**Background**

Golf driving ranges collect thousands of balls a day, mostly with a manned vehicle while play stops. A small builder of range equipment wants a driverless ball-collecting robot, made in small batches and sold to single ranges. It works while the range is open and needs nobody to unload it.

**Goals**

- Collect balls of 42.67 mm and 45.9 g, including those pressed lightly into wet turf, over at least 1.1 m per pass.
- Carry a payload of 55 kg.
- Empty itself, unaided, into a pit whose rim is level with the turf, and be ready to leave within 3 minutes.
- Drive at 5.5 km/h or more on level turf, and climb 6 degrees of wet turf with full payload.
- Run 1.9 hours at a full drive load of 2,150 W, and at least 4 hours of level collecting, per charge.
- Stop for a person standing or lying ahead. Provide manual and remote stops, with safety functions assessed to ISO 13849-1.
- Keep working when struck by driven balls.

**Constraints**

- Volume: 30 a year.
- Size when driving straight: at most 2.9 m long and 2.5 m wide, for the ranges' sheds and gates.
- Empty mass: at most 300 kg, to spare the turf.
- Wheels: the ranges' stock 18 x 9.50-8 turf wheels, with four bolts on a 101.6 mm circle.
- Charging: from the ranges' chargers for 25.6 V lithium batteries, up to 40 A.
- Environment: outdoors in rain and wet grass, from -5 to 40 °C.
- Cost: parts and labour of at most 15,000 euros each. The builder has little money for tooling, so any tool must earn its cost at this volume.
- Range staff must be able to change the battery and reach the electrics with hand tools.

---

**What the range asks of the machine**

I size at the brief's limits: 300 kg plus 55 kg, or 3,480 N. I assume a rolling resistance of 0.1 on wet turf. A 6 degree climb then needs 3,480 x (0.105 + 0.1) = 710 N. I also assume that 61 % of the weight rests on the driven tyres; weighing must confirm this.

**Decisions**

1. **Pick up with a rolling disc drum.** A powered brush would need its own motor and draw on the same battery. Discs need only to roll. Thirty discs at 44 mm pitch make a drum 1,279 mm wide. Their 4.5 mm rim beads leave gaps of 39.5 mm, so a 42.67 mm ball wedges in by 3.2 mm. A comb lifts the balls out over the top. Ahead of the tyres, four steel rods hang on chains just above the ground and knock seated balls loose.

2. **Let the drum be the third support.** A four-wheeled carrier needs two more wheels and a steering gear. A two-wheeled tractor with a hitch free in pitch would fall over, unless a castor held it up. So the hitch yaws 45 degrees and rolls 20 degrees each way, but is stiff in pitch. The machine stands on two wheels and its drum, 1,665 mm apart, and steers by wheel speed.
   - I estimate 480 N m at the hitch under full braking. The kingpin's two 6207 bearings have centres 75 mm apart, so each takes 480 / 0.075 = 6.4 kN. Their static rating is about 15 kN. The pin's 25 mm spigot alone would see 313 MPa, close to the yield of S355, so a weld round its 44 mm collar must take the moment: to be worked out.
   - The roll shaft runs in two UCP206 blocks.

3. **Tip the pan sideways.** Lift-out baskets need a person. Tipping backwards would throw the balls onto the drum. The pan therefore hinges at its right end, and an electric ram turns it 71 degrees. Its chute, which stands at 56 degrees to the floor, then falls outward at 15 degrees and ends about 110 mm above the turf.
   - Tipping the pan with 55 kg in it takes 550 N m. The ram's line passes 271 mm from the hinge, so it needs 2.0 kN of its 6 kN.
   - The stroke of 292 mm at 5 mm/s takes 58 s each way. The screw is self-locking, so it needs no brake.

4. **Stand the motors upright.** Motor, brake and encoder are 263 mm long. Only 215 mm lie between each gearbox and the middle, so two motors lying inward would collide. Right-angle 40:1 gearboxes solve this.
   - Each wheel needs 710 x 0.22 / 2 = 78 N m. The motor gives 2.55 x 40 x 0.9 = 92 N m. The gearbox allows 180 N m.
   - At 75 rpm, the 440 mm tyre runs at 6.2 km/h.
   - The wheel stands 225 mm outside its bearing. With 1,060 N on it, the 30 mm shaft sees 239 N m, or 90 MPa. Notches may double that. The shaft is 42CrMo4, which endures about 400 MPa in rotating bending and so leaves room for kerbs and holes.
   - The hub is keyed and drawn onto a 1:10 taper, and carries the stock wheel's bolt circle.

5. **Keep the frame low, but above a ball.** The picker's cross beams clear the ground by 63 mm, 20 mm more than a ball. Tubes with walls of mostly 2 to 3 mm, and an aluminium front bar, hold the mass down.

6. **Let the drum breathe.** Over 45 degrees, the polycarbonate stack moves about 3 mm more than its steel rods: 53e-6 x 1,279 x 45. Each tie rod has ten disc springs, compressed 3.5 mm in all, and the left flange slides. The comb's 26 mm fingers have 6.75 mm to the rim bead on each side, which absorbs this movement and leaves 3.7 mm for the discs' pitch errors, 0.13 mm each.

7. **Form the shell over one tool.** A glass-fibre shell costs hours of hand work each time. Vacuum-formed ASA, 3 mm thick with 4.5 degrees of draft above its nearly upright hem, needs one simple forming tool and a trimming jig. It passes satellite signals, so the antennas sit under it. The upper scanner looks out through an open slot 32 mm high, too narrow for a ball.

8. **See far, stop early.** The upper scanner looks 8 degrees down from about 550 mm. At 2.7 m past the bar its beam is about 150 mm high and meets a lying person. Closer in, it passes over one, so a second safety scanner looks out level from under the bar, 150 mm above the turf. It hangs upside down in a folded hood, open below and behind, where water and grass fall out. Through the hood's slot, also 32 mm high, it sees 73 degrees to each side; the rods' chains hang at 84 degrees or more, out of its view. Each brake gives 4 x 40 = 160 N m at its wheel, more than wet turf can hold, so grip sets the stopping distance. On level turf, at a grip of 0.38 and with the drum's rolling drag, the robot slows at (0.38 x 0.61 + 0.1 x 0.39) x 9.81 = 2.7 m/s². It stops in 1.73² / (2 x 2.7) = 0.55 m, or about 0.93 m down a 6 degree slope, plus reaction time. A two-channel safety controller also reads two stop buttons, a radio stop and three pressure edges on the bar and its wings.

9. **Battery and leads.** The drives take 2,150 W, and brakes and electronics about 75 W more. A 160 Ah pack would last 4,096 / 2,225 = 1.84 h, just short of the 1.9 h asked. The 25.6 V, 200 Ah pack holds 5.1 kWh and lasts 2.3 h. It is 288 mm high, and its fuses stay about 150 mm below the shell. Main leads are 25 mm² and motor leads 10 mm². Every lead that enters the control box does so through a keyed plug. The picker's lead hangs in a loop beside the hitch, with slack for the yaw.

**How the pieces are made**

- **Steel frames:** sawn tube and laser-cut plate, MIG welded and powder coated. They need no tools of their own. The picker's front and rear beams, side tubes and drum arms, with their corner and arm plates, are S355; most of the rest is S235.
- **Discs:** 29 per drum make 870 a year, which suggests a mould. They need draft and an even web. The single end disc is routed from sheet, since 30 a year don't pay for a second mould.
- **Pan, comb, covers, boxes and scanner hood:** laser-cut and folded. The comb is stainless steel, because balls would rub paint off it.
- **Wheel and roll shafts, hubs, kingpin and its housing:** turned, with both bearing seats of the kingpin cut in one pass.
- **Bought:** wheels, gearboxes, motors, brakes, bearings, ram, battery, scanners and safety controller.

**Order of assembly and service**

1. Weld and coat the frames, then bolt the front bar to the chassis.
2. Thread gearbox, spacers and bearings onto each wheel shaft, then bolt the sets under the chassis.
3. Add the motors, hubs and wheels, then the brakes and encoders.
4. Fit the kingpin, switches, battery and control box.
5. Bolt on the hangers, hang the rods, screw the low scanner into its hood and lower the shell.
6. Build the picker with its drum, comb, pan and ram, then bolt its roll shaft under the yoke.

For service, eight screws free the shell, and two looped leads are unplugged as it lifts. Four screws free the battery strap. The tractor can't stand alone, so it rests on stands whenever the picker is off.

**Check against the brief**

- Width per pass: met, 1,279 mm. Lifting balls from wet turf: to be tested.
- Payload of 55 kg: missed. Frame and ram are sized for it, but about 500 balls, 23 kg, fill the pan to the comb. The robot must unload more often. To meet the brief, the pan must hold 55 / 0.0459 = 1,200 balls, 2.4 times as many; how much longer and deeper that makes it is to be worked out, within the limits on length and mass and with the longer frame still clear of a ball.
- Emptying: time met, about 2 minutes for both strokes, and the chute ends above the turf. Whether every ball runs out, and how the outer rods pass over the pit, is to be tested.
- Speed: met, 6.2 km/h.
- Slope: torque met at the assumed rolling resistance, 92 against 78 N m. Grip must reach 0.205 / 0.61 = 0.34 on wet turf: to be tested.
- 1.9 h at a drive load of 2,150 W: met by calculation, 5,120 / 2,225 = 2.3 h. That leaves a sixth for cold and ageing; the run at -5 °C is to be tested. Level collecting: 348 N x 1.73 m/s = 600 W at the wheels takes about 900 W from the battery, so about 5.2 h with the electronics: to be tested.
- Size: met as drawn, about 2.57 x 2.18 m. The larger pan may add at most 0.33 m to the length.
- Mass: estimated at 239 to 269 kg as drawn. The larger pan may add at most 31 kg to stay within 300: to be weighed.
- Stock wheels: bolts met, four on 101.6 mm. The wheels' centre hole, drawn as 62 mm, is to be measured.
- Chargers: socket and fuse are rated for 40 A. A fuse should carry only about 80 % of its rating for hours, so this one must become 50 A. The fit of the plug, and a long charge at the full 40 A, are to be tested.
- Stopping for people: the low scanner sees a person lying close to the bar, except in the narrow strip described below. All stopping, ISO 13849-1 and ball strikes: to be tested and assessed.
- Rain and temperature: to be tested. LiFePO4 cells mustn't be charged below 0 °C, so the builder must say whether the sheds stay free of frost; if not, the battery needs a heater.
- Battery change and access with hand tools: met, but the battery, about 40 kg, takes two people.
- Cost: not costed. Parts and labour must be priced against the 15,000 euros, and disc mould and shell tool against 30 robots a year. Tool-free frames, the single shell tool and the routed end disc serve it.

**Weak spots**

- Soft tyres, turf and frame sag may take up to 14 of the 20 mm over a ball.
- The bar is rigid, and its edges protect only at a creep, so close to the bar a lying person depends on the low scanner. Its view widens by 160 mm to each side for every 48 mm ahead, and its optics sit 55 mm behind the edge. A strip stays unseen, up to 480 x 48 / 160 - 55 = 89 mm deep along the bar and about 200 mm deep before the outer ends of the rods. A body is deeper than the strip along the bar, but an arm isn't, and limbs may lie below the beam. The scanner adds cost, and its view over uneven turf is to be tested. The strip stays open: before release, more sensors must cover it and limbs on the ground.
- If the pan jams, the ram's full 6 kN could overload the post that it pushes. The control therefore cuts the ram at the current that it draws for 3 kN, half as much again as 55 kg in the pan needs.

I haven't yet drawn the larger pan, or the sensors for the unseen strip, into the model below. Without both I release no robot to a range.

design.py (build123d, millimetres) builds the pieces and their assembly, and ends with product, the parts list, where each made piece names the folder of its shop programs. Its other words: bodies: what moves as one, the first standing still; joins: how the copies of a body hold; joints: a tree, each at 0 in the pose drawn; stops: copies that meet at the end of a range; loops: pins that close a linkage; couples: gears, screws, belts and cables; rolls: how it runs on the floor; cables: drawn only; order: each copy with the way it comes from, and how far; show: about six seconds of the product at work; along: threaded on before the wire is fixed; carries: the load of its use; yearly: how many are made in a year; spec: the ratings, loads, sizes and flows of such a product; drives: what moves each axis; tools: tool points with their payload; unit: two parts of one bought reducer or screw. Part 1 of 5:

FILE: design.py
"""Golf-range ball collector: a two-wheel tractor under a shell, held level by the disc picker that it tows, with a side-tipping pan."""
import math
from collections import Counter
from functools import cache

from build123d import *


# ---- Drive wheels. X is forward, Y left; the origin is on the ground under the middle of the axle.
TYRE_D, TYRE_W, TRACK = 440, 240, 1160
AXLE_Z = TYRE_D / 2
TREAD_DEPTH, TREAD_BLOCKS, TREAD_ROWS, CROWN_R = 7, 40, 7, 480
RIM_SEAT, RIM_FLANGE, RIM_HALF, RIM_SHEET = 203, 228, 100, 3
WHEEL_PCD, WHEEL_PILOT = 101.6, 62  # four-bolt turf wheel
SHAFT_D, SHAFT_IN, SHAFT_CONE, SHAFT_TAPER = 30, 152, 520, 10  # the hub is drawn onto a 1:10 taper
HUB_L, HUB_D, HUB_FLANGE_D, HUB_FLANGE_T, HUB_PILOT_L = 56, 50, 130, 14, 6
KEY_W, KEY_H, KEY_SEAT, KEYWAY, GEAR_KEY_L, HUB_KEY_L = 8, 7, 4, 3.3, 50, 40  # DIN 6885 A
GUARD_D, GUARD_WALL, GUARD_L, GUARD_GAP = 40, 4.5, 141, 0.9  # a gap at each end keeps it loose between bearing and hub on a hot day
HUB_WASHER = (17, 45, 6)  # DIN 6340
HUB_FACE = SHAFT_CONE + HUB_L - HUB_PILOT_L
SHAFT_SEAT_D = SHAFT_D - HUB_L / 2 / SHAFT_TAPER  # in the middle of the hub

# ---- Pillow blocks to ISO 3228: shaft, its height, foot length, width and thickness, bolt spacing and slot, top, body, ring sizes
UCP204 = dict(bore=20, h=33.3, length=127, width=38, foot=14, bolts=95, slot=(18, 13), top=65, body=26, ring=28.2, ring_l=31, short=12.7)
UCP206 = dict(bore=30, h=42.9, length=165, width=48, foot=17, bolts=121, slot=(21, 17), top=84, body=31, ring=39.7, ring_l=38.1, short=15.9)
GRUB, GRUB_END = 6, 5

# ---- Chassis
RAIL, RAIL_WALL, AXLE_PAD_T, DECK_T = 50, 2.5, 15, 1.5
RAIL_LOW = AXLE_Z + UCP206["h"] + AXLE_PAD_T
RAIL_MID, RAIL_TOP = RAIL_LOW + RAIL / 2, RAIL_LOW + RAIL
DECK_TOP = RAIL_TOP + DECK_T
RAIL_REAR, RAIL_FRONT, OUTER_Y, OUTRIGGER_Y = -340, 445, 355, 465
INNER_Y = 180
CHASSIS_HALF, CHASSIS_NOSE = OUTER_Y + RAIL / 2, RAIL_FRONT + RAIL
DECK_REAR, DECK_HALF, DECK_EAR_X = -526, 378, 420
JACK_PAD, JACK_PAD_X, JACK_PAD_L = 25, 250, 70
RIVET_HEAD = 1
EDGE_BREAK, BROKEN_HOLE = 0.3, 12  # on cut edges, open tube ends and holes that a finger enters; small pieces are tumbled instead
PLUG_GRIP, KNOB_GRIP = 0.8, 0.08  # what a tube plug's soft ribs, and the isolator's splined stem, are larger than their seats
CRUSH_D, CRUSH_WALL = 14, 2.5  # sleeves round the bolts through the front tube

# ---- Gearboxes, motors, brakes and encoders
DRIVE_Y, RATIO = (INNER_Y + OUTER_Y) / 2, 40
GEAR_HALF, GEAR_W, GEAR_SLEEVE_D, GEAR_SLEEVE_L, GEAR_TOP, MOTOR_X = 72, 104, 45, 112, 114, 35
CROWN_D, GEAR_ROOM, PINION_D, PINION_COLLAR = 110, 80, 24, (-40, -50)
GEAR_BOLTS = [(y, z) for y in (-38, 38) for z in (-40, 35)]
TORQUE_PLATE_T, TORQUE_PLATE_X, TORQUE_ARM_D, TORQUE_ARM_L, TORQUE_BUSH_D = 8, -200, 25, 148, 40  # each gearbox rides on its shaft, and its arm slides in a polyurethane bush
GEAR_SPACER = (38, 15.2, 3.5)  # tube, length, wall; one on each side keeps the gearbox between the pillow blocks
MOTOR_D, MOTOR_L, MOTOR_FLANGE, MOTOR_FLANGE_T, MOTOR_BOLTS = 108, 205, 120, 10, 98
BRAKE_D, BRAKE_L, BRAKE_PCD, ENCODER_D, ENCODER_L, ENCODER_BOLTS = 87, 36.3, 72, 38, 22, 46
ENCODER_HUB_D, ENCODER_HUB_L = 15, 14
MOTOR_Z = AXLE_Z + GEAR_TOP

SHELL_FOOT, SHELL_WALL, SHELL_DRAFT = 331, 3, 4.5
SHELL_REAR, SHELL_NOSE, SHELL_HALF, NOSE_HALF, NOSE_CUT = -536, 523, 388, 270, 385
SHELL_CORNER, SHELL_EDGE = 70, 48
HEM, HEM_DRAFT = 20, 1  # the wall ends nearly upright, in a band by which the trimming jig holds it
ROOF = (-400, 787, 3150, 1800)  # x and z of the apex, radius along, radius across
SPINE = (-390, 836, 4000, 1800)
SPINE_REAR, SPINE_FRONT, SPINE_HALF_REAR, SPINE_HALF_FRONT, SPINE_FOOT, SPINE_DRAFT = -462, 402, 240, 212, 650, 14
SPINE_CORNER, SPINE_EDGE, SPINE_ROOT = 50, 24, 18
ARCH_HALF, ARCH_TOP_HALF, ARCH_RISE = 220, 135, 20
SLOT_W, SLOT_H, SLOT_R = 320, 32, 3.5  # open, since a safety scanner may look through nothing but its own optics cover; too narrow for a golf ball
SLOT_UP = 212  # up the nose from the shell's lower edge
NOSE_SCREWS = [(s * y, up) for s in (-1, 1) for y in (93, 120) for up in (127, 161)]
STOP_AT, RESET_AT, ISOLATOR_AT, SOCKET_AT = (0, 270), (55, 240), (48, 170), (-48, 170)  # across and up the switch panel
SIDE_STOP_AT = (150, 310)  # back along and up the left flank, where a person beside the wheel reaches it
SWITCH_W, SWITCH_H, SWITCH_FOOT, SWITCH_TOP, SWITCH_GAP = 200, 320, 155, 30, 3  # stands on the deck, so that the shell lifts off without it
NOTCH_W, NOTCH_H, NOTCH_R = 170, 305, 20  # in the shell's tail, over the switch panel
STOP_HOLE, SOCKET_HOLE = 22.5, 30.5  # 22 and 30 mm panel fittings to IEC 60947-5-1
STRAP_X, STRAP_W, STRAP_T, STRAP_SCREWS, STRAP_UP, GLUE = (-280, 305), 100, 2, 60, 60, 0.05
SHELF_UP, SHELF_DEPTH, SHELF_T, SHELF_LEG = 179, 85, 2, 70  # it holds the scanner's optics in the middle of the slot
SHELF_LAP, SHELF_BACK = 12, 50  # past each end of the slot, and up behind the scanner, against rain that blows in
SHELF_W = SLOT_W + 2 * SHELF_LAP
SCANNER, SCANNER_BACK, SCANNER_BOLTS, SCANNER_TILT = 62, 48, 40, 8

# ---- Front bar, wings, hangers and drag rods
BAR, BAR_WALL, BAR_L, BAR_X, BAR_Z = 50, 2, 1350, 560, 309
ARM, ARM_WALL, ARM_Y, ARM_FOOT_T, ARM_FOOT_L, ARM_BOLTS = 40, 3, 285, 12, 100, 70
WING_L, WING_SWEEP, WING_Y, GUSSET_T = 420, 15, 487, 3
TIES, TIE_W, TIE_T = (190, 298, 406), 12, 1.5
EDGE_T, EDGE_NECK, EDGE_H, WING_EDGE, BAR_EDGE_L = 7, 3, 20, (15, 420), 910  # safety edges; the ties lie in their necks, below the face that is pressed
LOW_BEAM, LOW_HOOD, HOOD_LEG_T, HOOD_LEG_Y = 150, (90, 344, 66), 5, 60  # the low scanner hangs upside down under the bar, in a hood of this depth, width and height
LOW_EYE = LOW_HOOD[0] / 2 - SCANNER_BACK  # its optics, from the middle of the hood
HANGER, HANGER_L, HANGER_SWEEP, HANGER_AT = 30, 616, 8, (522, 320)
HANGER_FOOT_T, HANGER_BOLT_Y = 8, (405, 445)
NUT_BAR = (70, 40, 8)  # inside the front tube
LUG_T, LUG_OFFSET, LUG_DROP, LUG_R = 5, 22, 14, 10
CHAIN_D, CHAIN_P, CHAIN_W, CHAIN_N = 5, 21, 17, 9  # DIN 5685-A
ROD_D, ROD_WALL, ROD_L, ROD_Z = 26.9, 3.2, 440, 14.5
RODS = [(-1, 10, (36, 310)), (1, 340, (372, 600))]  # behind or before the hanger; along it: the rod's inner end, its two chains
HANGER_LOW = RAIL_LOW - HANGER_FOOT_T - HANGER
CHAIN_TOP = HANGER_LOW - LUG_DROP
CHAIN_DROP = CHAIN_N * CHAIN_P - 6.2  # between the two M6 bolts

# ---- Battery, control box and antennas
BATTERY, BATTERY_X, POLE_H, SHEET_T = (330, 300, 288), -135, 22, 2
MAT_T, MAT_W, MAT_SQUEEZE = 8, 30, 2.5  # the strap presses the battery into the foam
BATTERY_Z = DECK_TOP + SHEET_T + MAT_T - MAT_SQUEEZE
BATTERY_TOP = BATTERY_Z + BATTERY[2]
CLAMP_W, CLAMP_SPAN, CLAMP_FOOT, CLAMP_BOLTS = 60, 348, 32, 34
BOX, BOX_X, MOUNT_H, LID_H, PANEL_T = (260, 500, 140), 260, 20, 25, 5
BOX_Z = DECK_TOP + MOUNT_H
PANEL_TOP = BOX_Z + SHEET_T + PANEL_T
BOX_MOUNTS = [(x, y) for x in (-105, 105) for y in (-222, 222)]
SOCKET_UP, SOCKET_IN, PLUG_L, GLAND_L, ANTENNA_Y = 90, 9, 34, 26, (8, 30)
SOCKETS = {  # in the control box's walls, each with its own keying: thread, and the wall and place along it
    "Power": (20, [("rear", -60), ("rear", 60)]),
    "Motor": (20, [("rear", -180), ("rear", 180)]),
    "Signal": (20, [("rear", -140), ("rear", -100), ("rear", -20), ("rear", 100), ("rear", 140), ("front", -40), ("front", 0), ("front", 40), ("left", 0)]),
    "Antenna": (12, [("rear", y) for y in ANTENNA_Y]),
}
LID_SCREWS, LID_SCREW_UP, RADIO_AT = (-80, 80), 128, [(70, 170), (-50, 170)]
UNIT_FOOT = 4
UNITS = {  # on the control box's panel: length, width, height, places
    "driver": (100, 80, 40, [(-50, -150), (-50, 150)]),
    "contactor": (56, 50, 60, [(-50, -10)]),
    "fuse": (60, 30, 30, [(-50, -72)]),
    "earth bar": (60, 20, 25, [(-50, 60)]),
    "converter": (60, 60, 30, [(70, -150)]),
    "computer": (80, 110, 45, [(66, 140)]),
    "safety": (110, 38, 60, [(0, -216)]),
    "receiver": (70, 38, 30, [(-20, 216)]),
}
BOARD_T, STANDOFF_H, CONTROL_BOARD, CONTROL_BOARD_AT, RELAY_BOARD, BOARD_INSET = 1.6, 8, (90, 130), (62, -15), (100, 70), 4.5
CONTROL_PLUGS = {"supply": (20, -56), "safety": (36, -28), "hitch": (36, -8), "contactor": (-36, -30), "picker": (-36, 18), "computer": (20, 56),
                 "right brake": (-36, -51), "left brake": (-36, 51), "right driver": (-10, -56), "left driver": (-10, 56)}
RELAY_PLUGS = {"tractor": (-36, -12), "ram": (-36, 17)}
MAST, MAST_AT, MAST_H, DISH_D, ANTENNA_BOLTS = 25, (RAIL_REAR - RAIL / 2, 267), 300, 130, 64
GROMMET_X, GROMMET_HOLE, PICKER_SOCKET_AT, PICKER_SOCKET_L = 418, 20, (-490, 150), 55
CLIP_H, LOOM_Y, PLUS_LEAD_Y, STRAP_LEAD_Y = 8, 176, -60, 17  # a clip holds its cable so far off the face

# ---- Hitch. It yaws and rolls but doesn't pitch: the machine stands on its two wheels and its drum, 1665 apart.
HITCH_X, HITCH_YAW = -470, 34
YAW_RANGE, ROLL_RANGE = 45, 20  # each way
HITCH_PLATE_T, HITCH_PLATE_REAR, HITCH_PLATE_HALF = 12, -536, 210
KING_D, KING_BEARING, KING_COLLAR_D, KING_SPIGOT_D = 35, (35, 72, 17), 44, 25  # bearings 6207, for 480 N m when it brakes full
KING_WASHER = (26, 44, 8)  # DIN 7989
HOUSING_D, HOUSING_H, HOUSING_FLANGE_D, HOUSING_FLANGE_T, HOUSING_PCD, HOUSING_SPIGOT = 90, 80, 120, 20, 104, 84
HEAD_D, HEAD_HALF, HEAD_FLATS, HEAD_BOLTS, HEAD_CONE = 45, 72, 36, 110, 30  # of the roll shaft
YOKE_T, TONGUE_HALF, TONGUE_L = 20, 30, 205
YAW_BUFFER, YAW_BUFFER_R, STOP_BLOCK_W, STOP_BLOCK_T = (40, 30, 8, 12), 180, 50, 12  # 2.9 kN when the tyres spin against the stop
MAGNET_H, SENSOR_GAP, SENSOR_D, SENSOR_H, SENSOR_BOLTS = 7, 1, 34, 14, 24  # the hitch's angle is read off the top of the kingpin
BRACKET_T, BRACKET_W, BRACKET_LEG, BRACKET_BOLTS = 2, 36, 26, [(39, -10), (39, 10)]
ROLL_BLOCK_X, ROLL_SHAFT_END, ROLL_PIN_X, ROLL_PIN_D, ROLL_PIN_L = (-360, -215), -392, -320, 12, 140
BUFFER_D, BUFFER_H = 20, 15

# ---- Picker; its x runs from the hitch
FRAME_LOW, FRAME_HALF, FRAME_WALL, SIDE_TUBE, HEAVY_WALL = 63, 715, 2, 30, 3  # 20 over a golf ball; soft tyres, turf and a full pan take up to 14 of it
CORNER_T, CORNER_LAP, ARM_PLATE = 3, 40, (58, 52, 4)  # carry the bending across the thin beams
CORNER_PLUG, CORNER_PLUG_UP = 16, 22
FRONT_BEAM, FRONT_BEAM_X, REAR_BEAM, REAR_BEAM_X = (50, 40), -500, (30, 60), -1005
DRAW_TUBE, DRAW_PLATE_T, DRAW_REAR, DRAW_NOSE, DRAW_HALF, DRAW_WAIST = (50, 60), 6, -522, -180, 225, -385
FRONT_BEAM_TOP, SIDE_Y, ARM_PLATE_Y = FRAME_LOW + FRONT_BEAM[1], FRAME_HALF - SIDE_TUBE / 2, FRAME_HALF - FRAME_WALL - ARM_PLATE[0] / 2
DRAW_LOW = FRONT_BEAM_TOP + DRAW_TUBE[1]
DRAW_TOP = DRAW_LOW + DRAW_PLATE_T
HITCH_Z = DRAW_TOP + UCP206["h"]
PAD = (130, 40, 10)
DRUM_X, DISC_D, DISC_T, DISC_BEAD, DISC_PITCH, DISCS = -1195, 305, 3, 4.5, 44, 30  # rim gap 39.5 grips a 42.67 golf ball
DRUM_Z, DRUM_HALF = DISC_D / 2, ((DISCS - 1) * DISC_PITCH + DISC_T) / 2
DRUM_AXLE_D, DRUM_AXLE_L, SPACER_D, TIE_PCD, TIE_HOLE, FLANGE_T, FLANGE_HUB_D, FLANGE_L = 20, 1422, 108, 74, 8.5, 6, 40, 20
DISC_SPRING, DISC_SPRINGS, SPRING_FITTED = (8.2, 23, 0.8), 5, 1.2
END_RAMP, END_LEAD = 30, 2  # the end disc's bead
DRUM_ARM, DRUM_ARM_Y, DRUM_ARM_SLOPE, DRUM_ARM_REACH, GUARD_RAIL_D, GUARD_RAIL_WALL = 25, 689, 35, 222, 19, 1.5
ARM_DRAIN_D, ARM_DRAIN_FROM = 6, 3  # lets the rain out at the foot of each open arm, clear of the weld
COMB_BEAM_X, COMB_BEAM_Z, COMB_SCREWS = -1025, 187.5, (-616, -308, 0, 308, 616)
COMB_T, COMB_TOP, COMB_SLOPE, COMB_L, COMB_HALF, COMB_BACK = 2, 270, 11, 135, 644, 32
FINGER_W, FINGER_L, FINGER_SLOPE, FINGER_TIP = 26, 92, 23, 14
CHEEK_L, CHEEK_LAP, CHEEK_TOP = 125, 8, 332
GUIDE_FROM, GUIDE_TO = (-115, -642), (-6, -558)  # from the comb's edge: leads the two right lanes past the pan's high wall
COMB_X = COMB_BEAM_X + DRUM_ARM / 2 + RIVET_HEAD + COMB_T

# ---- Pan, cradle and ram
PAN_REAR, PAN_FRONT, PAN_LOW, PAN_T, PAN_HALF = -1000, -550, 192, 1.2, 700
PAN_TOP, PAN_RIM, PAN_STEP_Y, PAN_FALL_Y, CHUTE_OUT, FAR_OUT, LIP = 340, 256, -562, 450, 100, 70, 16
BAFFLE_Y, BAFFLE_L, BAFFLE_H, BAFFLE_RAMP = (-420, -45, 330), 240, 42, 30
PAN_WINDOW, PAN_WINDOW_FROM, DRAIN_D, DRAIN_X = (390, 280), 15, 12, (-800, -720)  # the floor is open under each baffle, and drains between them
TIP_Y, TIP_Z = -FRAME_HALF, FRAME_LOW + SIDE_TUBE + PAD[2] + UCP204["h"]
TIP_BLOCK_X, TIP_SHAFT_D, TIP_SHAFT_X, FLAP_X, FLAP_T, FLAP_LOW = (-969, -547), 20, (-988, -456), (-945, -572), 5, 104
SLEEVE_D, SLEEVE_L, SLEEVE_BORE, SLEEVE_SCREW = 36, 50, 20.5, (8, 10)  # both sleeves and the lever are drilled in line after welding
LEVER_TIE_WALL = 4  # the whole tipping moment, 550 N m, passes through this short tube
RUNNER, RUNNER_X, CRADLE_STRAP_T, CRADLE_STRAP_W, CRADLE_STRAP_Y = (40, 40), (-925, -595), 4, 40, (-78, 672)
SILL_Y, PAN_SCREW_X = (-740, -660), (-880, -640)
CRADLE_TOP = PAN_LOW - CRADLE_STRAP_T
LEVER, LEVER_X, LEVER_Y, POST, POST_Y, POST_TOP, TIE_Y = (40, 70), -475, (-735, -585), 40, -635, 400, -607  # the lever ends short of the ram's rod when the pan is up
KNEE_T, KNEE_TOP, KNEE_SLOPE = 4, 262, 30
STOP_BAR, STOP_BAR_X, STOP_BAR_END, STOP_SCREW_Y, STOP_TAB_T = 30, -515, -315, -292, 10
STOP_SCREW_L, STOP_KNOB_D, STOP_KNOB_H = 100, 38, 10
RAM_LUG_T, RAM_FOOT, RAM_SLOPE, RAM_PINS, RAM_PIN_D = 6, (-150, 210), 21, 470, 10
RAM_STROKE, RAM_FORK, RAM_FORK_DEPTH = 300, 8.2, 23  # the stroke tips the pan by 71 degrees
RAM_SPARE, EYE_SLOT = 8, 10  # with the pan on its rests the ram can still close, and its pin runs back in a slot
RAM_SPACER_D, RAM_SPACER_WALL = 16, 2.5
RAM_X = LEVER_X + POST / 2 + RAM_LUG_T / 2
RAM_EYE = (RAM_FOOT[0] - RAM_PINS * math.cos(math.radians(RAM_SLOPE)), RAM_FOOT[1] + RAM_PINS * math.sin(math.radians(RAM_SLOPE)))
COVER_T, COVER_W, COVER_BACK, COVER_FRONT, COVER_UP, COVER_DOWN, COVER_HOLE = 1.5, 74, 30, 345, 100, 30, 46
HOOD_FROM, HOOD_L, HOOD_UP, HOOD_DOWN, HOOD_W = 25, 110, 45, 35, POST + RAM_LUG_T + 2 * COVER_T
RELAY_BOX, RELAY_BOX_X, RELAY_BOX_Y, RELAY_PLATE_T, RELAY_PLATE_Y, RELAY_FOOT = (101.5, 92, 280), -480, 146, 5, (60, 200), 40
RELAY_POSTS, RELAY_BOARD_UP, RELAY_GLAND_UP, RELAY_BOLT_Y = (30, 255), 160, 55, (72, 190)
RELAY_CLIP_X, RELAY_CLIP_UP = -420, 160  # on the box's left side: holds the loop of the picker's lead above the frame's underside
RELAY_GASKET_T, RELAY_SQUEEZE = 3, 1  # the cover's edge sinks a third into the foam

# ---- Frames of reference
PX, NX, PY, NY, UP, DOWN = (1, 0, 0), (-1, 0, 0), (0, 1, 0), (0, -1, 0), (0, 0, 1), (0, 0, -1)
SIDES = (-1, 1)  # right, left
LOW = (Align.CENTER, Align.CENTER, Align.MIN)
HIGH = (Align.CENTER, Align.CENTER, Align.MAX)


def sin(angle):
    return math.sin(math.radians(angle))


def cos(angle):
    return math.cos(math.radians(angle))


def tan(angle):
    return math.tan(math.radians(angle))


def at(x, y, z, way=UP, along=None):
    """A place whose z points along way, and whose x points along the other direction."""
    return Location(Plane((x, y, z), x_dir=along, z_dir=way))


def ring(diameter, count, start=0):
    """Points on a bolt circle."""
    return [(diameter / 2 * cos(start + 360 * k / count), diameter / 2 * sin(start + 360 * k / count)) for k in range(count)]


def grid(length, width):
    """The corners of a rectangle about the origin."""
    return [(i * length / 2, k * width / 2) for i in SIDES for k in SIDES]


def board_holes(size):
    return grid(size[0] - 2 * BOARD_INSET, size[1] - 2 * BOARD_INSET)


def unit_holes(kind):
    """The screw holes in the feet of a unit in the control box."""
    length, width = UNITS[kind][:2]
    return grid(length + 12, width - 16) if width > 60 else [(s * (length + 12) / 2, 0) for s in SIDES]


def socket_seat(wall, along):
    """On the outside of the control box's wall, from the middle of its floor."""
    x, y, out = {"rear": (-BOX[0] / 2, along, NX), "front": (BOX[0] / 2, along, PX), "left": (along, BOX[1] / 2, PY)}[wall]
    return at(x, y, SOCKET_UP, out, UP)


PICKER = Pos(HITCH_X, 0, 0) * Rot(0, 0, HITCH_YAW)
AXLES = [at(0, 0, AXLE_Z, (0, s, 0), UP) for s in SIDES]  # z runs outward along each wheel shaft
MOTORS = [Pos(MOTOR_X, s * DRIVE_Y, MOTOR_Z) for s in SIDES]
HEM_IN = HEM * (tan(SHELL_DRAFT) - tan(HEM_DRAFT))  # of the lower edge, behind the leaning faces
NOSE = at(SHELL_NOSE, 0, SHELL_FOOT, (cos(SHELL_DRAFT), 0, sin(SHELL_DRAFT)), PY)  # x across, y up the face, z outward
TAIL = at(SHELL_REAR, 0, SHELL_FOOT, (-cos(SHELL_DRAFT), 0, sin(SHELL_DRAFT)), NY)
FLANK = at(0, SHELL_HALF, SHELL_FOOT, (0, cos(SHELL_DRAFT), sin(SHELL_DRAFT)), NX)  # the left one
SWITCHES = TAIL * Pos(0, 0, -SHELL_WALL - SWITCH_GAP)
SLOT = at(*(NOSE * Pos(0, SLOT_UP, 0)).position, PX, PY)
WING_X = BAR_X + BAR / 2 + BAR / 2 * cos(WING_SWEEP) + BAR_WALL * sin(WING_SWEEP)
WINGS = [at(WING_X, s * WING_Y, BAR_Z, (0, 0, -s), (sin(WING_SWEEP), s * cos(WING_SWEEP), 0)) for s in SIDES]  # x outward, y forward
HANGERS = [at(HANGER_AT[0], s * HANGER_AT[1], 0, UP, (sin(HANGER_SWEEP), s * cos(HANGER_SWEEP), 0)) for s in SIDES]
LOW_SCANNER = at(BAR_X + BAR / 2 - LOW_HOOD[0] / 2, 0, LOW_BEAM + SHEET_T + SLOT_UP - SHELF_UP, DOWN, PX)  # on top of its hood: x forward, z down
CONTROL = Pos(BOX_X, 0, BOX_Z)
DRUM = PICKER * at(DRUM_X, 0, DRUM_Z, PY, PX)
DRUM_ARMS = [PICKER * at(DRUM_X, s * DRUM_ARM_Y, DRUM_Z, (sin(DRUM_ARM_SLOPE), 0, cos(DRUM_ARM_SLOPE)), (-cos(DRUM_ARM_SLOPE), 0, sin(DRUM_ARM_SLOPE))) for s in SIDES]
RAM = PICKER * at(RAM_X, *RAM_FOOT, (0, -cos(RAM_SLOPE), sin(RAM_SLOPE)), (0, -sin(RAM_SLOPE), -cos(RAM_SLOPE)))  # z along the rod, the motor on top
RELAY = PICKER * at(RELAY_BOX_X, RELAY_BOX_Y, DRAW_TOP, PX, UP)  # on the back plate: x up, z into the box

# ---- Sizes that follow from the others
YOKE_LOW = HITCH_Z + HEAD_FLATS / 2
HITCH_PLATE_LOW = RAIL_LOW - HITCH_PLATE_T
ROLL_BUFFER_Y = (UCP206["h"] - BUFFER_H - ROLL_PIN_D / 2 / cos(ROLL_RANGE)) / tan(ROLL_RANGE) - BUFFER_D / 2
ARM_OFFSET = UCP204["h"] + PAD[2] + DRUM_ARM / 2  # from the drum's axis to the arm's
ARM_FOOT = (REAR_BEAM_X - REAR_BEAM[0] / 2 - ARM_PLATE[2] - DRUM_X - ARM_OFFSET * sin(DRUM_ARM_SLOPE)) / cos(DRUM_ARM_SLOPE)
BRACE_X = DRUM_X + (ARM_OFFSET + DRUM_ARM / 2 - (COMB_BEAM_Z - DRUM_Z) * cos(DRUM_ARM_SLOPE)) / sin(DRUM_ARM_SLOPE)
RUNNER_NEAR = TIP_Y - SLEEVE_D / 2
RUNNER_Z = CRADLE_TOP - RUNNER[1] / 2
PAN_W, PAN_MID = PAN_FRONT - PAN_REAR, (PAN_FRONT + PAN_REAR) / 2
CHUTE_SLOPE = math.degrees(math.atan2(PAN_TOP - PAN_LOW - PAN_T, CHUTE_OUT))
FAR_SLOPE = math.degrees(math.atan2(PAN_RIM - PAN_LOW - PAN_T, FAR_OUT))


# ---- Stock shapes
def outline(corners):
    """A polygon; a third number rounds that corner."""
    with BuildSketch() as sketch:
        Polygon(*[corner[:2] for corner in corners], align=None)
        for x, y, *radius in corners:
            if radius:
                fillet(sketch.vertices().sort_by_distance((x, y, 0))[0], radius[0])
    return sketch.sketch


def rectangle(x0, x1, y0, y1, radius=2):
    return [(x0, y0, radius), (x1, y0, radius), (x1, y1, radius), (x0, y1, radius)]


def plate(corners, thickness, holes=(), windows=()):
    """A flat plate on z = 0 with round holes (x, y, diameter) and windows."""
    with BuildPart() as part:
        with BuildSketch():
            add(outline(corners))
            for x, y, diameter in holes:
                with Locations((x, y)):
                    Circle(diameter / 2, mode=Mode.SUBTRACT)
            for window in windows:
                add(outline(window), mode=Mode.SUBTRACT)
        extrude(amount=thickness, dir=UP)
    return part.part


def flat_bar(length, width, thickness, holes=()):
    """A sawn length of flat bar on z = 0, centred on the z axis."""
    with BuildPart() as part:
        Box(length, width, thickness, align=LOW)
        for x, y, diameter in holes:
            with Locations((x, y, thickness)):
                Hole(diameter / 2)
    return part.part


def box_tube(width, height, wall, length, holes=(), mitres=(0, 0), edge_break=0):
    """A sawn length of box tube along x. holes: (point on the outer face, way in, diameter, depth). mitres: the ends' lean toward +x with height."""
    with BuildPart() as part:
        with BuildSketch(Plane.YZ.offset(-height)):
            RectangleRounded(width, height, 1.5 * wall)
            RectangleRounded(width - 2 * wall, height - 2 * wall, 0.5 * wall, mode=Mode.SUBTRACT)
        extrude(amount=length + 2 * height)
        for x, lean, keep in ((0, mitres[0], Keep.TOP), (length, mitres[1], Keep.BOTTOM)):
            split(bisect_by=Plane((x, 0, 0), z_dir=(cos(lean), 0, -sin(lean))), keep=keep)
        if edge_break:  # square ends, inside and out
            chamfer(part.faces().filter_by(Axis.X).edges(), edge_break)
        for point, way, diameter, depth in holes:
            with Locations(at(*point, way)):
                Cylinder(diameter / 2, depth, align=LOW, mode=Mode.SUBTRACT)
    return part.part


def round_stock(diameter, length, wall=0, holes=()):
    """A sawn length of round bar or tube along z, with holes as in box_tube."""
    with BuildPart() as part:
        Cylinder(diameter / 2, length, align=LOW)
        if wall:
            Hole(diameter / 2 - wall)
        for point, way, size, depth in holes:
            with Locations(at(*point, way)):
                Cylinder(size / 2, depth, align=LOW, mode=Mode.SUBTRACT)
    return part.part


def turned(profile):
    """A profile of (radius, z) revolved about z."""
    with BuildPart() as part:
        with BuildSketch(Plane.XZ):
            add(outline(profile))
        revolve(axis=Axis.Z)
    return part.part


def bent(path, thickness, radius, width):
    """A bent strip centred on y = 0: path is one of its faces in (x, z), and the metal lies to the left of it."""
    heading = [math.degrees(math.atan2(b[1] - a[1], b[0] - a[0])) for a, b in zip(path, path[1:])]
    near, far = [], []
    for (x, z), before, after in zip(path, heading[:1] + heading, heading + heading[-1:]):
        turn = (after - before + 180) % 360 - 180
        reach = thickness / cos(turn / 2)
        radii = () if abs(turn) < 0.01 else (radius + thickness, radius) if turn > 0 else (radius, radius + thickness)
        near.append((x, z, *radii[:1]))
        far.append((x - reach * sin(before + turn / 2), z + reach * cos(before + turn / 2), *radii[1:]))
    with BuildPart() as part:
        with BuildSketch(Plane.XZ):
            add(outline(near + far[::-1]))
        extrude(amount=width / 2, both=True)
    return part.part


def tray(length, width, height, thickness, ends=SIDES, sides=SIDES):
    """A folded tray on z = 0 with the ends and sides named; each corner has a relief, and a gap of 0.3 above it."""
    corner = 3 * thickness
    x0, x1 = [s * (length / 2 - (corner if s in ends else 0)) for s in SIDES]
    y0, y1 = [s * (width / 2 - (corner if s in sides else thickness)) for s in SIDES]
    ear0, ear1 = [s * (width / 2 - thickness - (0.3 if s in sides else 0)) for s in SIDES]
    near, far = [[(s * width / 2, 0), (s * width / 2, height)] if s in sides else [(y, 0)] for s, y in zip(SIDES, (y0, y1))]
    with BuildPart() as part:
        with Locations(Pos((x0 + x1) / 2, 0, 0) * Rot(0, 0, 90)):
            add(bent(near[::-1] + far, thickness, thickness, x1 - x0))
        for s in ends:
            with Locations(Pos(0, (y0 + y1) / 2, 0) * Rot(0, 0, 90 - 90 * s)):
                add(bent([(length / 2 - corner - 1, 0), (length / 2, 0), (length / 2, height)], thickness, thickness, y1 - y0))
            with Locations((s * (length - thickness) / 2, (ear0 + ear1) / 2, corner)):
                Box(thickness, ear1 - ear0, height - corner, align=LOW)
            with Locations(*[(s * (length - corner - thickness) / 2, k * (width - thickness) / 2, corner) for k in sides]):
                Box(corner - thickness, thickness, height - corner, align=LOW)
    return part.part


def tray_side(length, height, thickness, holes=()):
    """The welded-on side of a tray that is too deep and narrow for the brake; y runs up from the tray's floor."""
    return plate([(-length / 2, 0), (length / 2, 0, 2 * thickness), (length / 2, height), (-length / 2, height)], thickness, holes)


def pierced(blank, holes):
    """Sheet with holes (point on the sheet, its normal, diameter)."""
    with BuildPart() as part:
        add(blank)
        for point, way, diameter in holes:
            with Locations(at(*point, way)):
                Cylinder(diameter / 2, 12, mode=Mode.SUBTRACT)
    return part.part


def deburred(piece, thickness, edge_break):
    """Sheet with its outline, windows and large holes chamfered on both faces. Small holes stay square, for clinch nuts and screws; without a break it is the piece as cut."""
    if not edge_break:
        return piece
    with BuildPart() as part:
        add(piece)
        flats = part.faces().filter_by(GeomType.PLANE).filter_by(lambda face: 2 * face.area > thickness * face.outer_wire().length)
        bends = part.faces().filter_by(GeomType.CYLINDER).filter_by(lambda face: any(edge.length > 2 * thickness for edge in face.edges().filter_by(GeomType.LINE)))
        edges = Counter(edge for face in flats + bends for edge in face.edges())
        chamfer([edge for edge, faces in edges.items() if faces == 1 and not (edge.is_closed and 2 * edge.radius < BROKEN_HOLE)], edge_break)
    return part.part


# ---- Chassis
AXLE_BOLTS = [s * UCP206["bolts"] / 2 for s in SIDES]
RAIL_BOLT_ROOM = [((x - RAIL_REAR, 0, RAIL / 2), DOWN, 16, RAIL) for x in AXLE_BOLTS]  # for the tips of the bearing bolts
STRAP_SCREW_X = [x + s * STRAP_SCREWS / 2 for x in STRAP_X for s in SIDES]
ARM_BOLT_Y = [s * ARM_Y + k * ARM_BOLTS / 2 for s in SIDES for k in SIDES]
CLAMP_SCREWS = [(BATTERY_X + x, y) for x, y in grid(CLAMP_SPAN + CLAMP_FOOT + 6, CLAMP_BOLTS)]
DECK_NUTS = CLAMP_SCREWS + [(BOX_X + x, y) for x, y in BOX_MOUNTS]


def make_side_rail():
    nuts = [((x - RAIL_REAR, RAIL / 2, 0), NY, 9, 2 * RAIL_WALL) for x in STRAP_SCREW_X]
    return box_tube(RAIL, RAIL, RAIL_WALL, RAIL_FRONT - RAIL_REAR, RAIL_BOLT_ROOM + nuts)


def make_inner_rail():
    return box_tube(RAIL, RAIL, RAIL_WALL, RAIL_FRONT - RAIL_REAR, RAIL_BOLT_ROOM)


def make_front_cross_tube():
    bolts = [((OUTRIGGER_Y + y, RAIL / 2, 0), NY, CRUSH_D, RAIL) for y in ARM_BOLT_Y]
    hangers = [((OUTRIGGER_Y + s * y, 0, -RAIL / 2), UP, 9, 2 * RAIL_WALL) for s in SIDES for y in HANGER_BOLT_Y]
    return box_tube(RAIL, RAIL, RAIL_WALL, 2 * OUTRIGGER_Y, bolts + hangers, edge_break=EDGE_BREAK)


def make_nut_bar():
    return flat_bar(*NUT_BAR, [(y - sum(HANGER_BOLT_Y) / 2, 0, 8) for y in HANGER_BOLT_Y])


def make_crush_sleeve():
    return round_stock(CRUSH_D, RAIL, CRUSH_WALL)


def make_rear_cross_tube():
    return box_tube(RAIL, RAIL, RAIL_WALL, 2 * CHASSIS_HALF, edge_break=EDGE_BREAK)


def make_axle_pad():
    return flat_bar(UCP206["length"], RAIL, AXLE_PAD_T, [(x, 0, 14) for x in AXLE_BOLTS])


def make_jack_pad():
    return box_tube(JACK_PAD, JACK_PAD, FRAME_WALL, JACK_PAD_L)


def make_torque_plate():
    half, stem = (OUTER_Y - INNER_Y - RAIL) / 2, TORQUE_BUSH_D / 2 + 10
    side = [(stem, -stem - 2, stem - 2), (stem, RAIL_LOW - AXLE_Z, 8), (half, RAIL_LOW - AXLE_Z), (half, RAIL_TOP - AXLE_Z - 5)]
    return plate(side + [(-y, *rest) for y, *rest in side[::-1]], TORQUE_PLATE_T, [(0, 0, TORQUE_BUSH_D)])


def make_torque_arm_foot():
    return plate(rectangle(-50, 50, -52, 47, 8), TORQUE_PLATE_T, [(0, 0, TORQUE_ARM_D + 0.2)] + [(y, z, 9) for y, z in GEAR_BOLTS])


def make_torque_arm():
    return turned(plain_shaft_profile(TORQUE_ARM_D, TORQUE_ARM_L))


def make_gearbox_spacer():
    return round_stock(*GEAR_SPACER)


def make_hitch_plate(edge_break=EDGE_BREAK):
    side = [(HITCH_PLATE_REAR - HITCH_X, 64, 30), (40, 100, 20), (52, HITCH_PLATE_HALF, 6), (RAIL_REAR - 8 - HITCH_X, HITCH_PLATE_HALF, 3)]
    holes = [(0, 0, HOUSING_SPIGOT + 0.6)] + [(x, y, 9) for x, y in ring(HOUSING_PCD, 6, 30)]
    return deburred(plate([(x, -y, r) for x, y, r in side] + side[::-1], HITCH_PLATE_T, holes), HITCH_PLATE_T, edge_break)


def make_stop_block():
    return flat_bar(2 * (HITCH_PLATE_LOW - YOKE_LOW) - YOKE_T, STOP_BLOCK_W, STOP_BLOCK_T, [(0, 0, YAW_BUFFER[2])])


def make_deck(edge_break=EDGE_BREAK):
    notch = HOUSING_FLANGE_D / 2 + 3
    side = [(HITCH_X + notch + 10, notch, 20), (DECK_REAR, notch, 3), (DECK_REAR, DECK_HALF, 64), (DECK_EAR_X, DECK_HALF, 5), (DECK_EAR_X, OUTRIGGER_Y, 5), (CHASSIS_NOSE, OUTRIGGER_Y, 5)]
    windows = [rectangle(*[MOTOR_X + k * (MOTOR_FLANGE / 2 + 4) for k in SIDES], *[s * DRIVE_Y + k * (MOTOR_FLANGE / 2 + 4) for k in SIDES], 5) for s in SIDES]
    holes = [(x, y, 8.7) for x, y in DECK_NUTS] + [(GROMMET_X, 0, GROMMET_HOLE), (*PICKER_SOCKET_AT, 20.4)]
    return deburred(plate([(x, -y, r) for x, y, r in side] + side[::-1], DECK_T, holes, windows), DECK_T, edge_break)


TAIL_HOLES = [(*STOP_AT, STOP_HOLE), (*RESET_AT, STOP_HOLE), (*ISOLATOR_AT, STOP_HOLE), (*SOCKET_AT, SOCKET_HOLE)]


def make_switch_panel():
    """A channel that leans with the shell's tail; y runs up its face and z along its cheeks, which stand on the deck."""
    half, lift = SWITCH_W / 2, (DECK_TOP - SWITCHES.position.Z) / cos(SHELL_DRAFT)
    heel, toe = [lift + depth * tan(SHELL_DRAFT) for depth in (20, SWITCH_FOOT)]
    with BuildPart() as panel:
        add(bent([(-half, SWITCH_FOOT + 5), (-half, 0), (half, 0), (half, SWITCH_FOOT + 5)], SHEET_T, SHEET_T, 3 * SWITCH_H))
        with BuildSketch(Plane.ZY):
            add(outline([(-1, heel), (20, heel), (SWITCH_FOOT, toe), (SWITCH_FOOT, toe + 30, 10), (SWITCH_TOP, SWITCH_H, 10), (-1, SWITCH_H)]))
        extrude(amount=SWITCH_W, both=True, mode=Mode.INTERSECT)
    return pierced(panel.part, [((-across, up, 0), UP, diameter) for across, up, diameter in TAIL_HOLES])


def make_mast():
    return box_tube(MAST, MAST, FRAME_WALL, MAST_H)


def make_ground_plane():
    with BuildPart() as part:
        Cylinder(DISH_D / 2, SHEET_T, align=LOW)
        with Locations(*ring(ANTENNA_BOLTS, 2)):
            Hole(2.25)
        Hole(4)  # vents the mast
    return part.part


# ---- Wheel shafts
def keyseat(length):
    with BuildSketch() as sketch:
        SlotOverall(length, KEY_W)
    return sketch.sketch


def threaded_end(z, size, length, relief=4):
    """The profile of a male thread that starts at a shoulder, with its relief and chamfer."""
    root = size / 2 - size / 11
    return [(root, z), (root, z + relief), (size / 2, z + relief + size / 11), (size / 2, z + length - 1.5), (size / 2 - 1.5, z + length), (0, z + length)]


SHAFT_KEYS = [(DRIVE_Y, SHAFT_D, GEAR_KEY_L), (SHAFT_CONE + HUB_L / 2, SHAFT_SEAT_D, HUB_KEY_L)]
SHAFT_THREAD = (SHAFT_CONE + HUB_L - 2, 16, 33)


def cone(along):
    """The taper's radius so far into the hub."""
    return (SHAFT_D - along / SHAFT_TAPER) / 2


def wheel_shaft_profile():
    r, end = SHAFT_D / 2 - 0.005, SHAFT_THREAD[0]  # h7 in the pillow blocks and the gearbox
    seat = cone(end - 1 - SHAFT_CONE)
    return [(0, SHAFT_IN), (r - 1, SHAFT_IN), (r, SHAFT_IN + 1), (r, SHAFT_CONE + 0.1), (seat, end - 1), (seat - 1, end), *threaded_end(*SHAFT_THREAD)]


def make_wheel_shaft():
    with BuildPart() as shaft:
        add(turned(wheel_shaft_profile()))
        for z, diameter, length in SHAFT_KEYS:
            with BuildSketch(Plane((diameter / 2 - KEY_SEAT, 0, z), x_dir=UP, z_dir=PX)):
                add(keyseat(length))
            extrude(amount=KEY_H, mode=Mode.SUBTRACT)
    return shaft.part


def wheel_hub_profile():
    face, pilot, rim, boss = HUB_L - HUB_PILOT_L, WHEEL_PILOT / 2 - 0.1, HUB_FLANGE_D / 2, HUB_D / 2
    back, mouth, small = face - HUB_FLANGE_T, cone(0.8), cone(HUB_L - 0.4)
    return [(mouth, 0.8), (mouth + 0.8, 0), (boss - 1, 0), (boss, 1), (boss, back), (rim - 1, back), (rim, back + 1), (rim, face - 1), (rim - 1, face), (pilot, face), (pilot, HUB_L - 1), (pilot - 1, HUB_L), (small + 0.4, HUB_L), (small, HUB_L - 0.4)]


def make_wheel_hub():
    with BuildPart() as hub:
        add(turned(wheel_hub_profile()))
        Box(SHAFT_SEAT_D / 2 + KEYWAY, KEY_W, HUB_L, align=(Align.MIN, Align.CENTER, Align.MIN), mode=Mode.SUBTRACT)
        with Locations(*ring(WHEEL_PCD, 4, 45)):
            Hole(6)
    return hub.part


def make_grass_guard():
    return round_stock(GUARD_D, GUARD_L, GUARD_WALL)


# ---- Hitch
KING_TOP = HITCH_PLATE_T + HOUSING_H  # from the lower bearing's underside to the upper one's top
KING_COLLAR = HITCH_PLATE_LOW - YOKE_LOW - YOKE_T
KING_THREAD = (KING_TOP - 1, 24, 42)
KING_END = KING_THREAD[0] + KING_THREAD[2]
BRACKET_H = KING_END + MAGNET_H + SENSOR_GAP - KING_TOP


def kingpin_housing_profile():
    width, spigot, flange, body = KING_BEARING[2], HOUSING_SPIGOT / 2, HOUSING_FLANGE_D / 2, HOUSING_D / 2
    low, seat, neck = -HITCH_PLATE_T, KING_BEARING[1] / 2 - 0.012, KING_BEARING[1] / 2 - 3  # seats N7
    return [(seat, low + 0.5), (seat + 0.5, low), (spigot - 1, low), (spigot, low + 1), (spigot, 0), (flange - 0.5, 0), (flange, 0.5), (flange, HOUSING_FLANGE_T - 0.5), (flange - 0.5, HOUSING_FLANGE_T),
            (body, HOUSING_FLANGE_T), (body, HOUSING_H - 1), (body - 1, HOUSING_H), (seat + 0.5, HOUSING_H), (seat, HOUSING_H - 0.5), (seat, HOUSING_H - width), (neck, HOUSING_H - width), (neck, low + width), (seat, low + width)]


def make_kingpin_housing():
    with BuildPart() as housing:
        add(turned(kingpin_housing_profile()))
        with Locations(*ring(HOUSING_PCD, 6, 30)):
            Hole(4)
        with Locations(*[(x, y, HOUSING_H) for x, y in BRACKET_BOLTS]):
            Hole(2, 12)
    return housing.part


def kingpin_profile():
    r, collar, spigot, foot, end = KING_D / 2, KING_COLLAR_D / 2, KING_SPIGOT_D / 2 - 0.1, 4 - KING_COLLAR - YOKE_T, KING_THREAD[0]  # the weld under the spigot lies sunk in the yoke
    return [(0, foot), (spigot - 1, foot), (spigot, foot + 1), (spigot, -KING_COLLAR), (collar, -KING_COLLAR), (collar, -0.5), (collar - 0.5, 0), (r, 0), (r, end - 1), (r - 1, end), *threaded_end(*KING_THREAD, 5)]


def make_kingpin():
    with BuildPart() as pin:
        add(turned(kingpin_profile()))
        with Locations((0, 0, KING_END)):
            Hole(4, 22)
    return pin.part


KING_SPACER = (44, KING_TOP - 2 * KING_BEARING[2], 4)  # tube, length, wall


def make_kingpin_spacer():
    return round_stock(*KING_SPACER)


YOKE_MID = (TONGUE_L - HEAD_HALF) / 2


def make_yoke_web():
    return flat_bar(HEAD_HALF + TONGUE_L, 2 * TONGUE_HALF, YOKE_T, [(-YOKE_MID, 0, KING_SPIGOT_D)] + [(s * HEAD_BOLTS / 2 - YOKE_MID, 0, 14) for s in SIDES])


def make_sensor_bracket():
    blank = bent([(-SENSOR_D / 2, BRACKET_H), (BRACKET_LEG, BRACKET_H), (BRACKET_LEG, 0), (HOUSING_D / 2 + 1, 0)], BRACKET_T, BRACKET_T, BRACKET_W)
    top = [((0, 0, BRACKET_H), UP, 14)] + [((0, s * SENSOR_BOLTS / 2, BRACKET_H), UP, 3.4) for s in SIDES]
    return pierced(blank, top + [((x, y, 0), UP, 4.5) for x, y in BRACKET_BOLTS])


def roll_shaft_profile():
    r, head, end = UCP206["bore"] / 2 - 0.005, HEAD_D / 2, -ROLL_SHAFT_END
    return [(0, -HEAD_HALF), (head - 1, -HEAD_HALF), (head, 1 - HEAD_HALF), (head, HEAD_HALF), (r, HEAD_HALF + HEAD_CONE), (r, end - 1), (r - 1, end), (0, end)]


def make_roll_shaft():
    with BuildPart() as shaft:
        add(turned(roll_shaft_profile()))
        with Locations(*[(s * (HEAD_FLATS / 2 + 5), 0, 0) for s in SIDES]):
            Box(10, HEAD_D, 2 * (HEAD_HALF + HEAD_CONE), mode=Mode.SUBTRACT)
        with Locations(*[at(0, 0, s * HEAD_BOLTS / 2, PX) for s in SIDES]):
            Hole(7.5)
        with Locations(at(0, 0, -ROLL_PIN_X, PY)):
            Hole(ROLL_PIN_D / 2)
    return shaft.part


# ---- Shell
def crowned(plan, foot, draft, corner, crown, edge, inset):
    """A drafted block with round corners, under a roof that curves both ways."""
    apex_x, apex_z, along, across = crown
    with BuildPart() as block:
        with BuildSketch(Plane.XY.offset(foot)):
            Polygon(*plan, align=None)
            if inset:
                offset(amount=-inset / cos(draft), kind=Kind.INTERSECTION)
        extrude(amount=apex_z - foot + 10, taper=draft)
        fillet([e for e in block.edges() if e.bounding_box().size.Z > 50], corner - inset)
        with Locations(Location((apex_x, 0, apex_z - along), (90, 0, -90))):
            Torus(along - across, across - inset, mode=Mode.INTERSECT)
        fillet(block.faces().filter_by(GeomType.TORUS)[0].edges(), edge - inset)
    return block.part


@cache
def shell_body(inset):
    """The shell as a solid, inset from its outer face."""
    plan = [(SHELL_REAR, -SHELL_HALF), (NOSE_CUT, -SHELL_HALF), (SHELL_NOSE, -NOSE_HALF), (SHELL_NOSE, NOSE_HALF), (NOSE_CUT, SHELL_HALF), (SHELL_REAR, SHELL_HALF)]
    ridge = [(SPINE_REAR, -SPINE_HALF_REAR), (SPINE_FRONT, -SPINE_HALF_FRONT), (SPINE_FRONT, SPINE_HALF_FRONT), (SPINE_REAR, SPINE_HALF_REAR)]
    with BuildPart() as body:
        add(crowned(plan, SHELL_FOOT, SHELL_DRAFT, SHELL_CORNER, ROOF, SHELL_EDGE, inset))
        add(crowned(ridge, SPINE_FOOT, SPINE_DRAFT, SPINE_CORNER, SPINE, SPINE_EDGE, inset))
        roof = body.faces().filter_by(lambda face: face.inner_wires())[0]
        fillet(roof.inner_wires()[0].edges(), SPINE_ROOT + inset)
        with BuildSketch(Plane.XY.offset(SHELL_FOOT)) as hem:
            Polygon(*plan, align=None)
            offset(amount=-inset - HEM_IN, kind=Kind.INTERSECTION)
            fillet(hem.vertices(), SHELL_CORNER - inset - HEM_IN)
        extrude(amount=SPINE[1] - SHELL_FOOT + 10, taper=HEM_DRAFT, mode=Mode.INTERSECT)
    return body.part


ARCH = [(-ARCH_HALF - 17, SHELL_FOOT - 4), (ARCH_HALF + 17, SHELL_FOOT - 4), (ARCH_TOP_HALF, SHELL_FOOT + ARCH_RISE, 60), (-ARCH_TOP_HALF, SHELL_FOOT + ARCH_RISE, 60)]

def make_shell():
    with BuildPart() as shell:
        add(shell_body(0))
        add(shell_body(SHELL_WALL), mode=Mode.SUBTRACT)
        with BuildSketch(Plane.XZ):  # wheel cut-outs
            add(outline(ARCH))
        extrude(amount=SHELL_HALF + 5, both=True, mode=Mode.SUBTRACT)
        with BuildSketch(Plane(SLOT)):
            RectangleRounded(SLOT_W, SLOT_H, SLOT_R)
        with BuildSketch(Plane(NOSE)):
            with Locations(*NOSE_SCREWS):
                Circle(2.25)
        with BuildSketch(Plane(FLANK)):
            with Locations(SIDE_STOP_AT):
                Circle(STOP_HOLE / 2)
        extrude(amount=10, both=True, mode=Mode.SUBTRACT)
        with BuildSketch(Plane.YZ.offset(SHELL_REAR)):  # open downward, to pass the switches
            with Locations((0, SHELL_FOOT)):
                RectangleRounded(NOTCH_W, 2 * NOTCH_H, NOTCH_R)
        extrude(amount=50, mode=Mode.SUBTRACT)
    return shell.part


def make_shell_strap():
    face = RIVET_HEAD + STRAP_T
    knee = SHELL_FOOT - RAIL_MID + (SHELL_HALF - CHASSIS_HALF - face - (SHELL_WALL + GLUE) / cos(SHELL_DRAFT)) / tan(SHELL_DRAFT)
    blank = bent([(face, -18), (face, knee), (face - STRAP_UP * sin(SHELL_DRAFT), knee + STRAP_UP * cos(SHELL_DRAFT))], STRAP_T, STRAP_T, STRAP_W)
    return pierced(blank, [((face, s * STRAP_SCREWS / 2, 0), PX, 7) for s in SIDES])


def make_scanner_shelf():
    """Its back wall catches the rain, which runs down the sloping floor and drips off the ends, ahead of the deck."""
    lean = SHELL_DRAFT + SCANNER_TILT
    blank = bent([(SHELF_LEG * sin(lean), -SHELF_LEG * cos(lean)), (0, 0), (-SHELF_DEPTH, 0), (-SHELF_DEPTH, SHELF_BACK)], SHELF_T, SHELF_T, SHELF_W)
    wall = [(((SHELF_UP - up) * sin(lean), y, (up - SHELF_UP) * cos(lean)), (cos(lean), 0, sin(lean)), 4.8) for y, up in NOSE_SCREWS]
    return pierced(blank, wall + [((-SCANNER_BACK, s * SCANNER_BOLTS / 2, 0), UP, 4.5) for s in SIDES])


# ---- Front bar and drag rods
def make_front_bar():
    return box_tube(BAR, BAR, BAR_WALL, BAR_L)


def make_wing():
    return box_tube(BAR, BAR, BAR_WALL, WING_L)


def make_wing_cap():
    return plate(rectangle(-BAR / 2, BAR / 2, -BAR / 2, BAR / 2, 1.5 * BAR_WALL), BAR_WALL)


def make_wing_gusset():
    rear, end, reach = BAR_X - BAR / 2 + 6, BAR_L / 2 - 6, TIES[0] - TIE_W
    front = [(WING_X + s * sin(WING_SWEEP) + 19 * cos(WING_SWEEP), WING_Y + s * cos(WING_SWEEP) - 19 * sin(WING_SWEEP), 3) for s in (6, reach)]
    return plate([(rear, WING_Y, 3), *front, (BAR_X + BAR / 2, end, 3), (rear, end, 3)], GUSSET_T, [(BAR_X + 12, WING_Y + 55, 10)])


def make_bar_arm():
    return box_tube(ARM, ARM, ARM_WALL, BAR_X - BAR / 2 - CHASSIS_NOSE - ARM_FOOT_T)


def make_arm_foot():
    return flat_bar(ARM_FOOT_L, RAIL, ARM_FOOT_T, [(s * ARM_BOLTS / 2, 0, 8) for s in SIDES])


def make_hood_leg():
    return flat_bar(BAR_Z - BAR / 2 - LOW_SCANNER.position.Z, ARM, HOOD_LEG_T)


def make_scanner_hood():
    """Open below and behind, where water and grass fall out; its slot is too narrow for a golf ball."""
    with BuildPart() as hood:
        add(tray(*LOW_HOOD, SHEET_T, ends=(1,)))
        with BuildSketch(Plane(at(LOW_HOOD[0] / 2, 0, SHEET_T + SLOT_UP - SHELF_UP, PX, PY))):
            RectangleRounded(SLOT_W, SLOT_H, SLOT_R)
        extrude(amount=10, both=True, mode=Mode.SUBTRACT)
    return pierced(hood.part, [((LOW_EYE, s * SCANNER_BOLTS / 2, 0), UP, 4.5) for s in SIDES])


def make_hanger():
    return box_tube(HANGER, HANGER, FRAME_WALL, HANGER_L, edge_break=EDGE_BREAK)


def make_hanger_foot():
    half = (HANGER_BOLT_Y[1] - HANGER_BOLT_Y[0]) / 2
    return plate(rectangle(-20, 80, -half - 15, half + 15, 6), HANGER_FOOT_T, [(0, s * half, 9) for s in SIDES])


def make_hanger_lug():
    tip, low = LUG_OFFSET + LUG_R, -LUG_DROP - LUG_R
    return plate([(-12, 0), (-12, -8, 3), (LUG_OFFSET - 8, low, 8), (tip, low, 9), (tip, 0, 9)], LUG_T, [(LUG_OFFSET, -LUG_DROP, 6)])


def make_drag_rod():
    with BuildPart() as rod:
        add(round_stock(ROD_D, ROD_L, ROD_WALL))
        chamfer(rod.edges().filter_by(GeomType.CIRCLE), EDGE_BREAK)
    return rod.part


def make_rod_lug():
    eye = CHAIN_TOP - CHAIN_DROP - ROD_Z
    with BuildPart() as lug:
        with BuildSketch():
            add(outline([(-LUG_R, 0), (LUG_R, 0), (LUG_R, eye + LUG_R, 9), (-LUG_R, eye + LUG_R, 9)]))
            Circle(ROD_D / 2, mode=Mode.SUBTRACT)
            with Locations((0, eye)):
                Circle(3, mode=Mode.SUBTRACT)
        extrude(amount=LUG_T)
    return lug.part


# ---- Battery and control box
def make_battery_tray():
    return pierced(tray(BATTERY[0] + 12, BATTERY[1] + 12, 30, SHEET_T), [((x, y, 0), UP, 12) for x, y in grid(240, 200)] + [((0, 0, 0), UP, 200)])  # plug welds round a lightening hole


def make_battery_mat():
    x, y = BATTERY[0] / 2, BATTERY[1] / 2
    return plate(rectangle(-x, x, -y, y, 8), MAT_T, windows=[rectangle(MAT_W - x, x - MAT_W, MAT_W - y, y - MAT_W, 8)])


def make_battery_clamp():
    half, top = CLAMP_SPAN / 2, BATTERY_TOP - DECK_TOP
    blank = bent([(-half - CLAMP_FOOT, 0), (-half, 0), (-half, top), (half, top), (half, 0), (half + CLAMP_FOOT, 0)], SHEET_T, SHEET_T, CLAMP_W)
    return pierced(blank, [((x - BATTERY_X, y, 0), UP, 7) for x, y in CLAMP_SCREWS])


def make_control_box():  # box and lid have their corners TIG welded shut; the beads are left out
    floor = [((x, y, 0), UP, 6.6) for x, y in BOX_MOUNTS]
    sockets = [(seat.position, Plane(seat).z_dir, size + 0.4) for size, row in SOCKETS.values() for seat in (socket_seat(*place) for place in row)]
    nuts = [((x, s * BOX[1] / 2, LID_SCREW_UP), PY, 5.4) for s in SIDES for x in LID_SCREWS]
    return pierced(tray(*BOX, SHEET_T), floor + sockets + nuts)


LID = (BOX[0] + 2 * SHEET_T + 1, BOX[1] + 2 * SHEET_T + 0.8)
LID_GASKET_T, LID_SQUEEZE = 5, 1.5  # the box's rim sinks 30 % into the foam
LID_TOP = BOX[2] + LID_GASKET_T - LID_SQUEEZE + SHEET_T


def make_control_box_lid():
    screws = [((x, s * LID[1] / 2, LID_TOP - LID_SCREW_UP), PY, 5) for s in SIDES for x in LID_SCREWS]
    return pierced(tray(*LID, LID_H, SHEET_T), screws + [((x, -y, 0), UP, 12.4) for x, y in RADIO_AT])


def make_lid_gasket():
    x, y = BOX[0] / 2, BOX[1] / 2
    return plate(rectangle(-x, x, -y, y, 3), LID_GASKET_T, windows=[rectangle(10 - x, x - 10, 10 - y, y - 10, 3)])


UNIT_SCREWS = [(x + dx, y + dy) for kind, unit in UNITS.items() for x, y in unit[3] for dx, dy in unit_holes(kind)]
BOARD_POSTS = [(CONTROL_BOARD_AT[0] + x, CONTROL_BOARD_AT[1] + y) for x, y in board_holes(CONTROL_BOARD)]


def make_control_panel():
    x, y = BOX[0] / 2 - 12, BOX[1] / 2 - 14
    holes = [(*p, 6.6) for p in BOX_MOUNTS] + [(*p, 4) for p in UNIT_SCREWS] + [(*p, 3) for p in BOARD_POSTS]
    return plate(rectangle(-x, x, -y, y, 6), PANEL_T, holes)


def bare_board(size):
    return plate(rectangle(-size[0] / 2, size[0] / 2, -size[1] / 2, size[1] / 2, 2), BOARD_T, [(*p, 3.2) for p in board_holes(size)])


def make_control_board():
    return bare_board(CONTROL_BOARD)


def make_relay_board():
    return bare_board(RELAY_BOARD)


# ---- Picker frame
SIDE_FROM, SIDE_TO = REAR_BEAM_X + REAR_BEAM[0] / 2, FRONT_BEAM_X - FRONT_BEAM[0] / 2
ROLL_BOLTS = [(x, y) for x in ROLL_BLOCK_X for y in AXLE_BOLTS]
RELAY_BOLTS = [(RELAY_BOX_X - RELAY_FOOT + 12, y) for y in RELAY_BOLT_Y]
REST_H = CRADLE_TOP - RUNNER[1] - BUFFER_H - FRAME_LOW - SIDE_TUBE
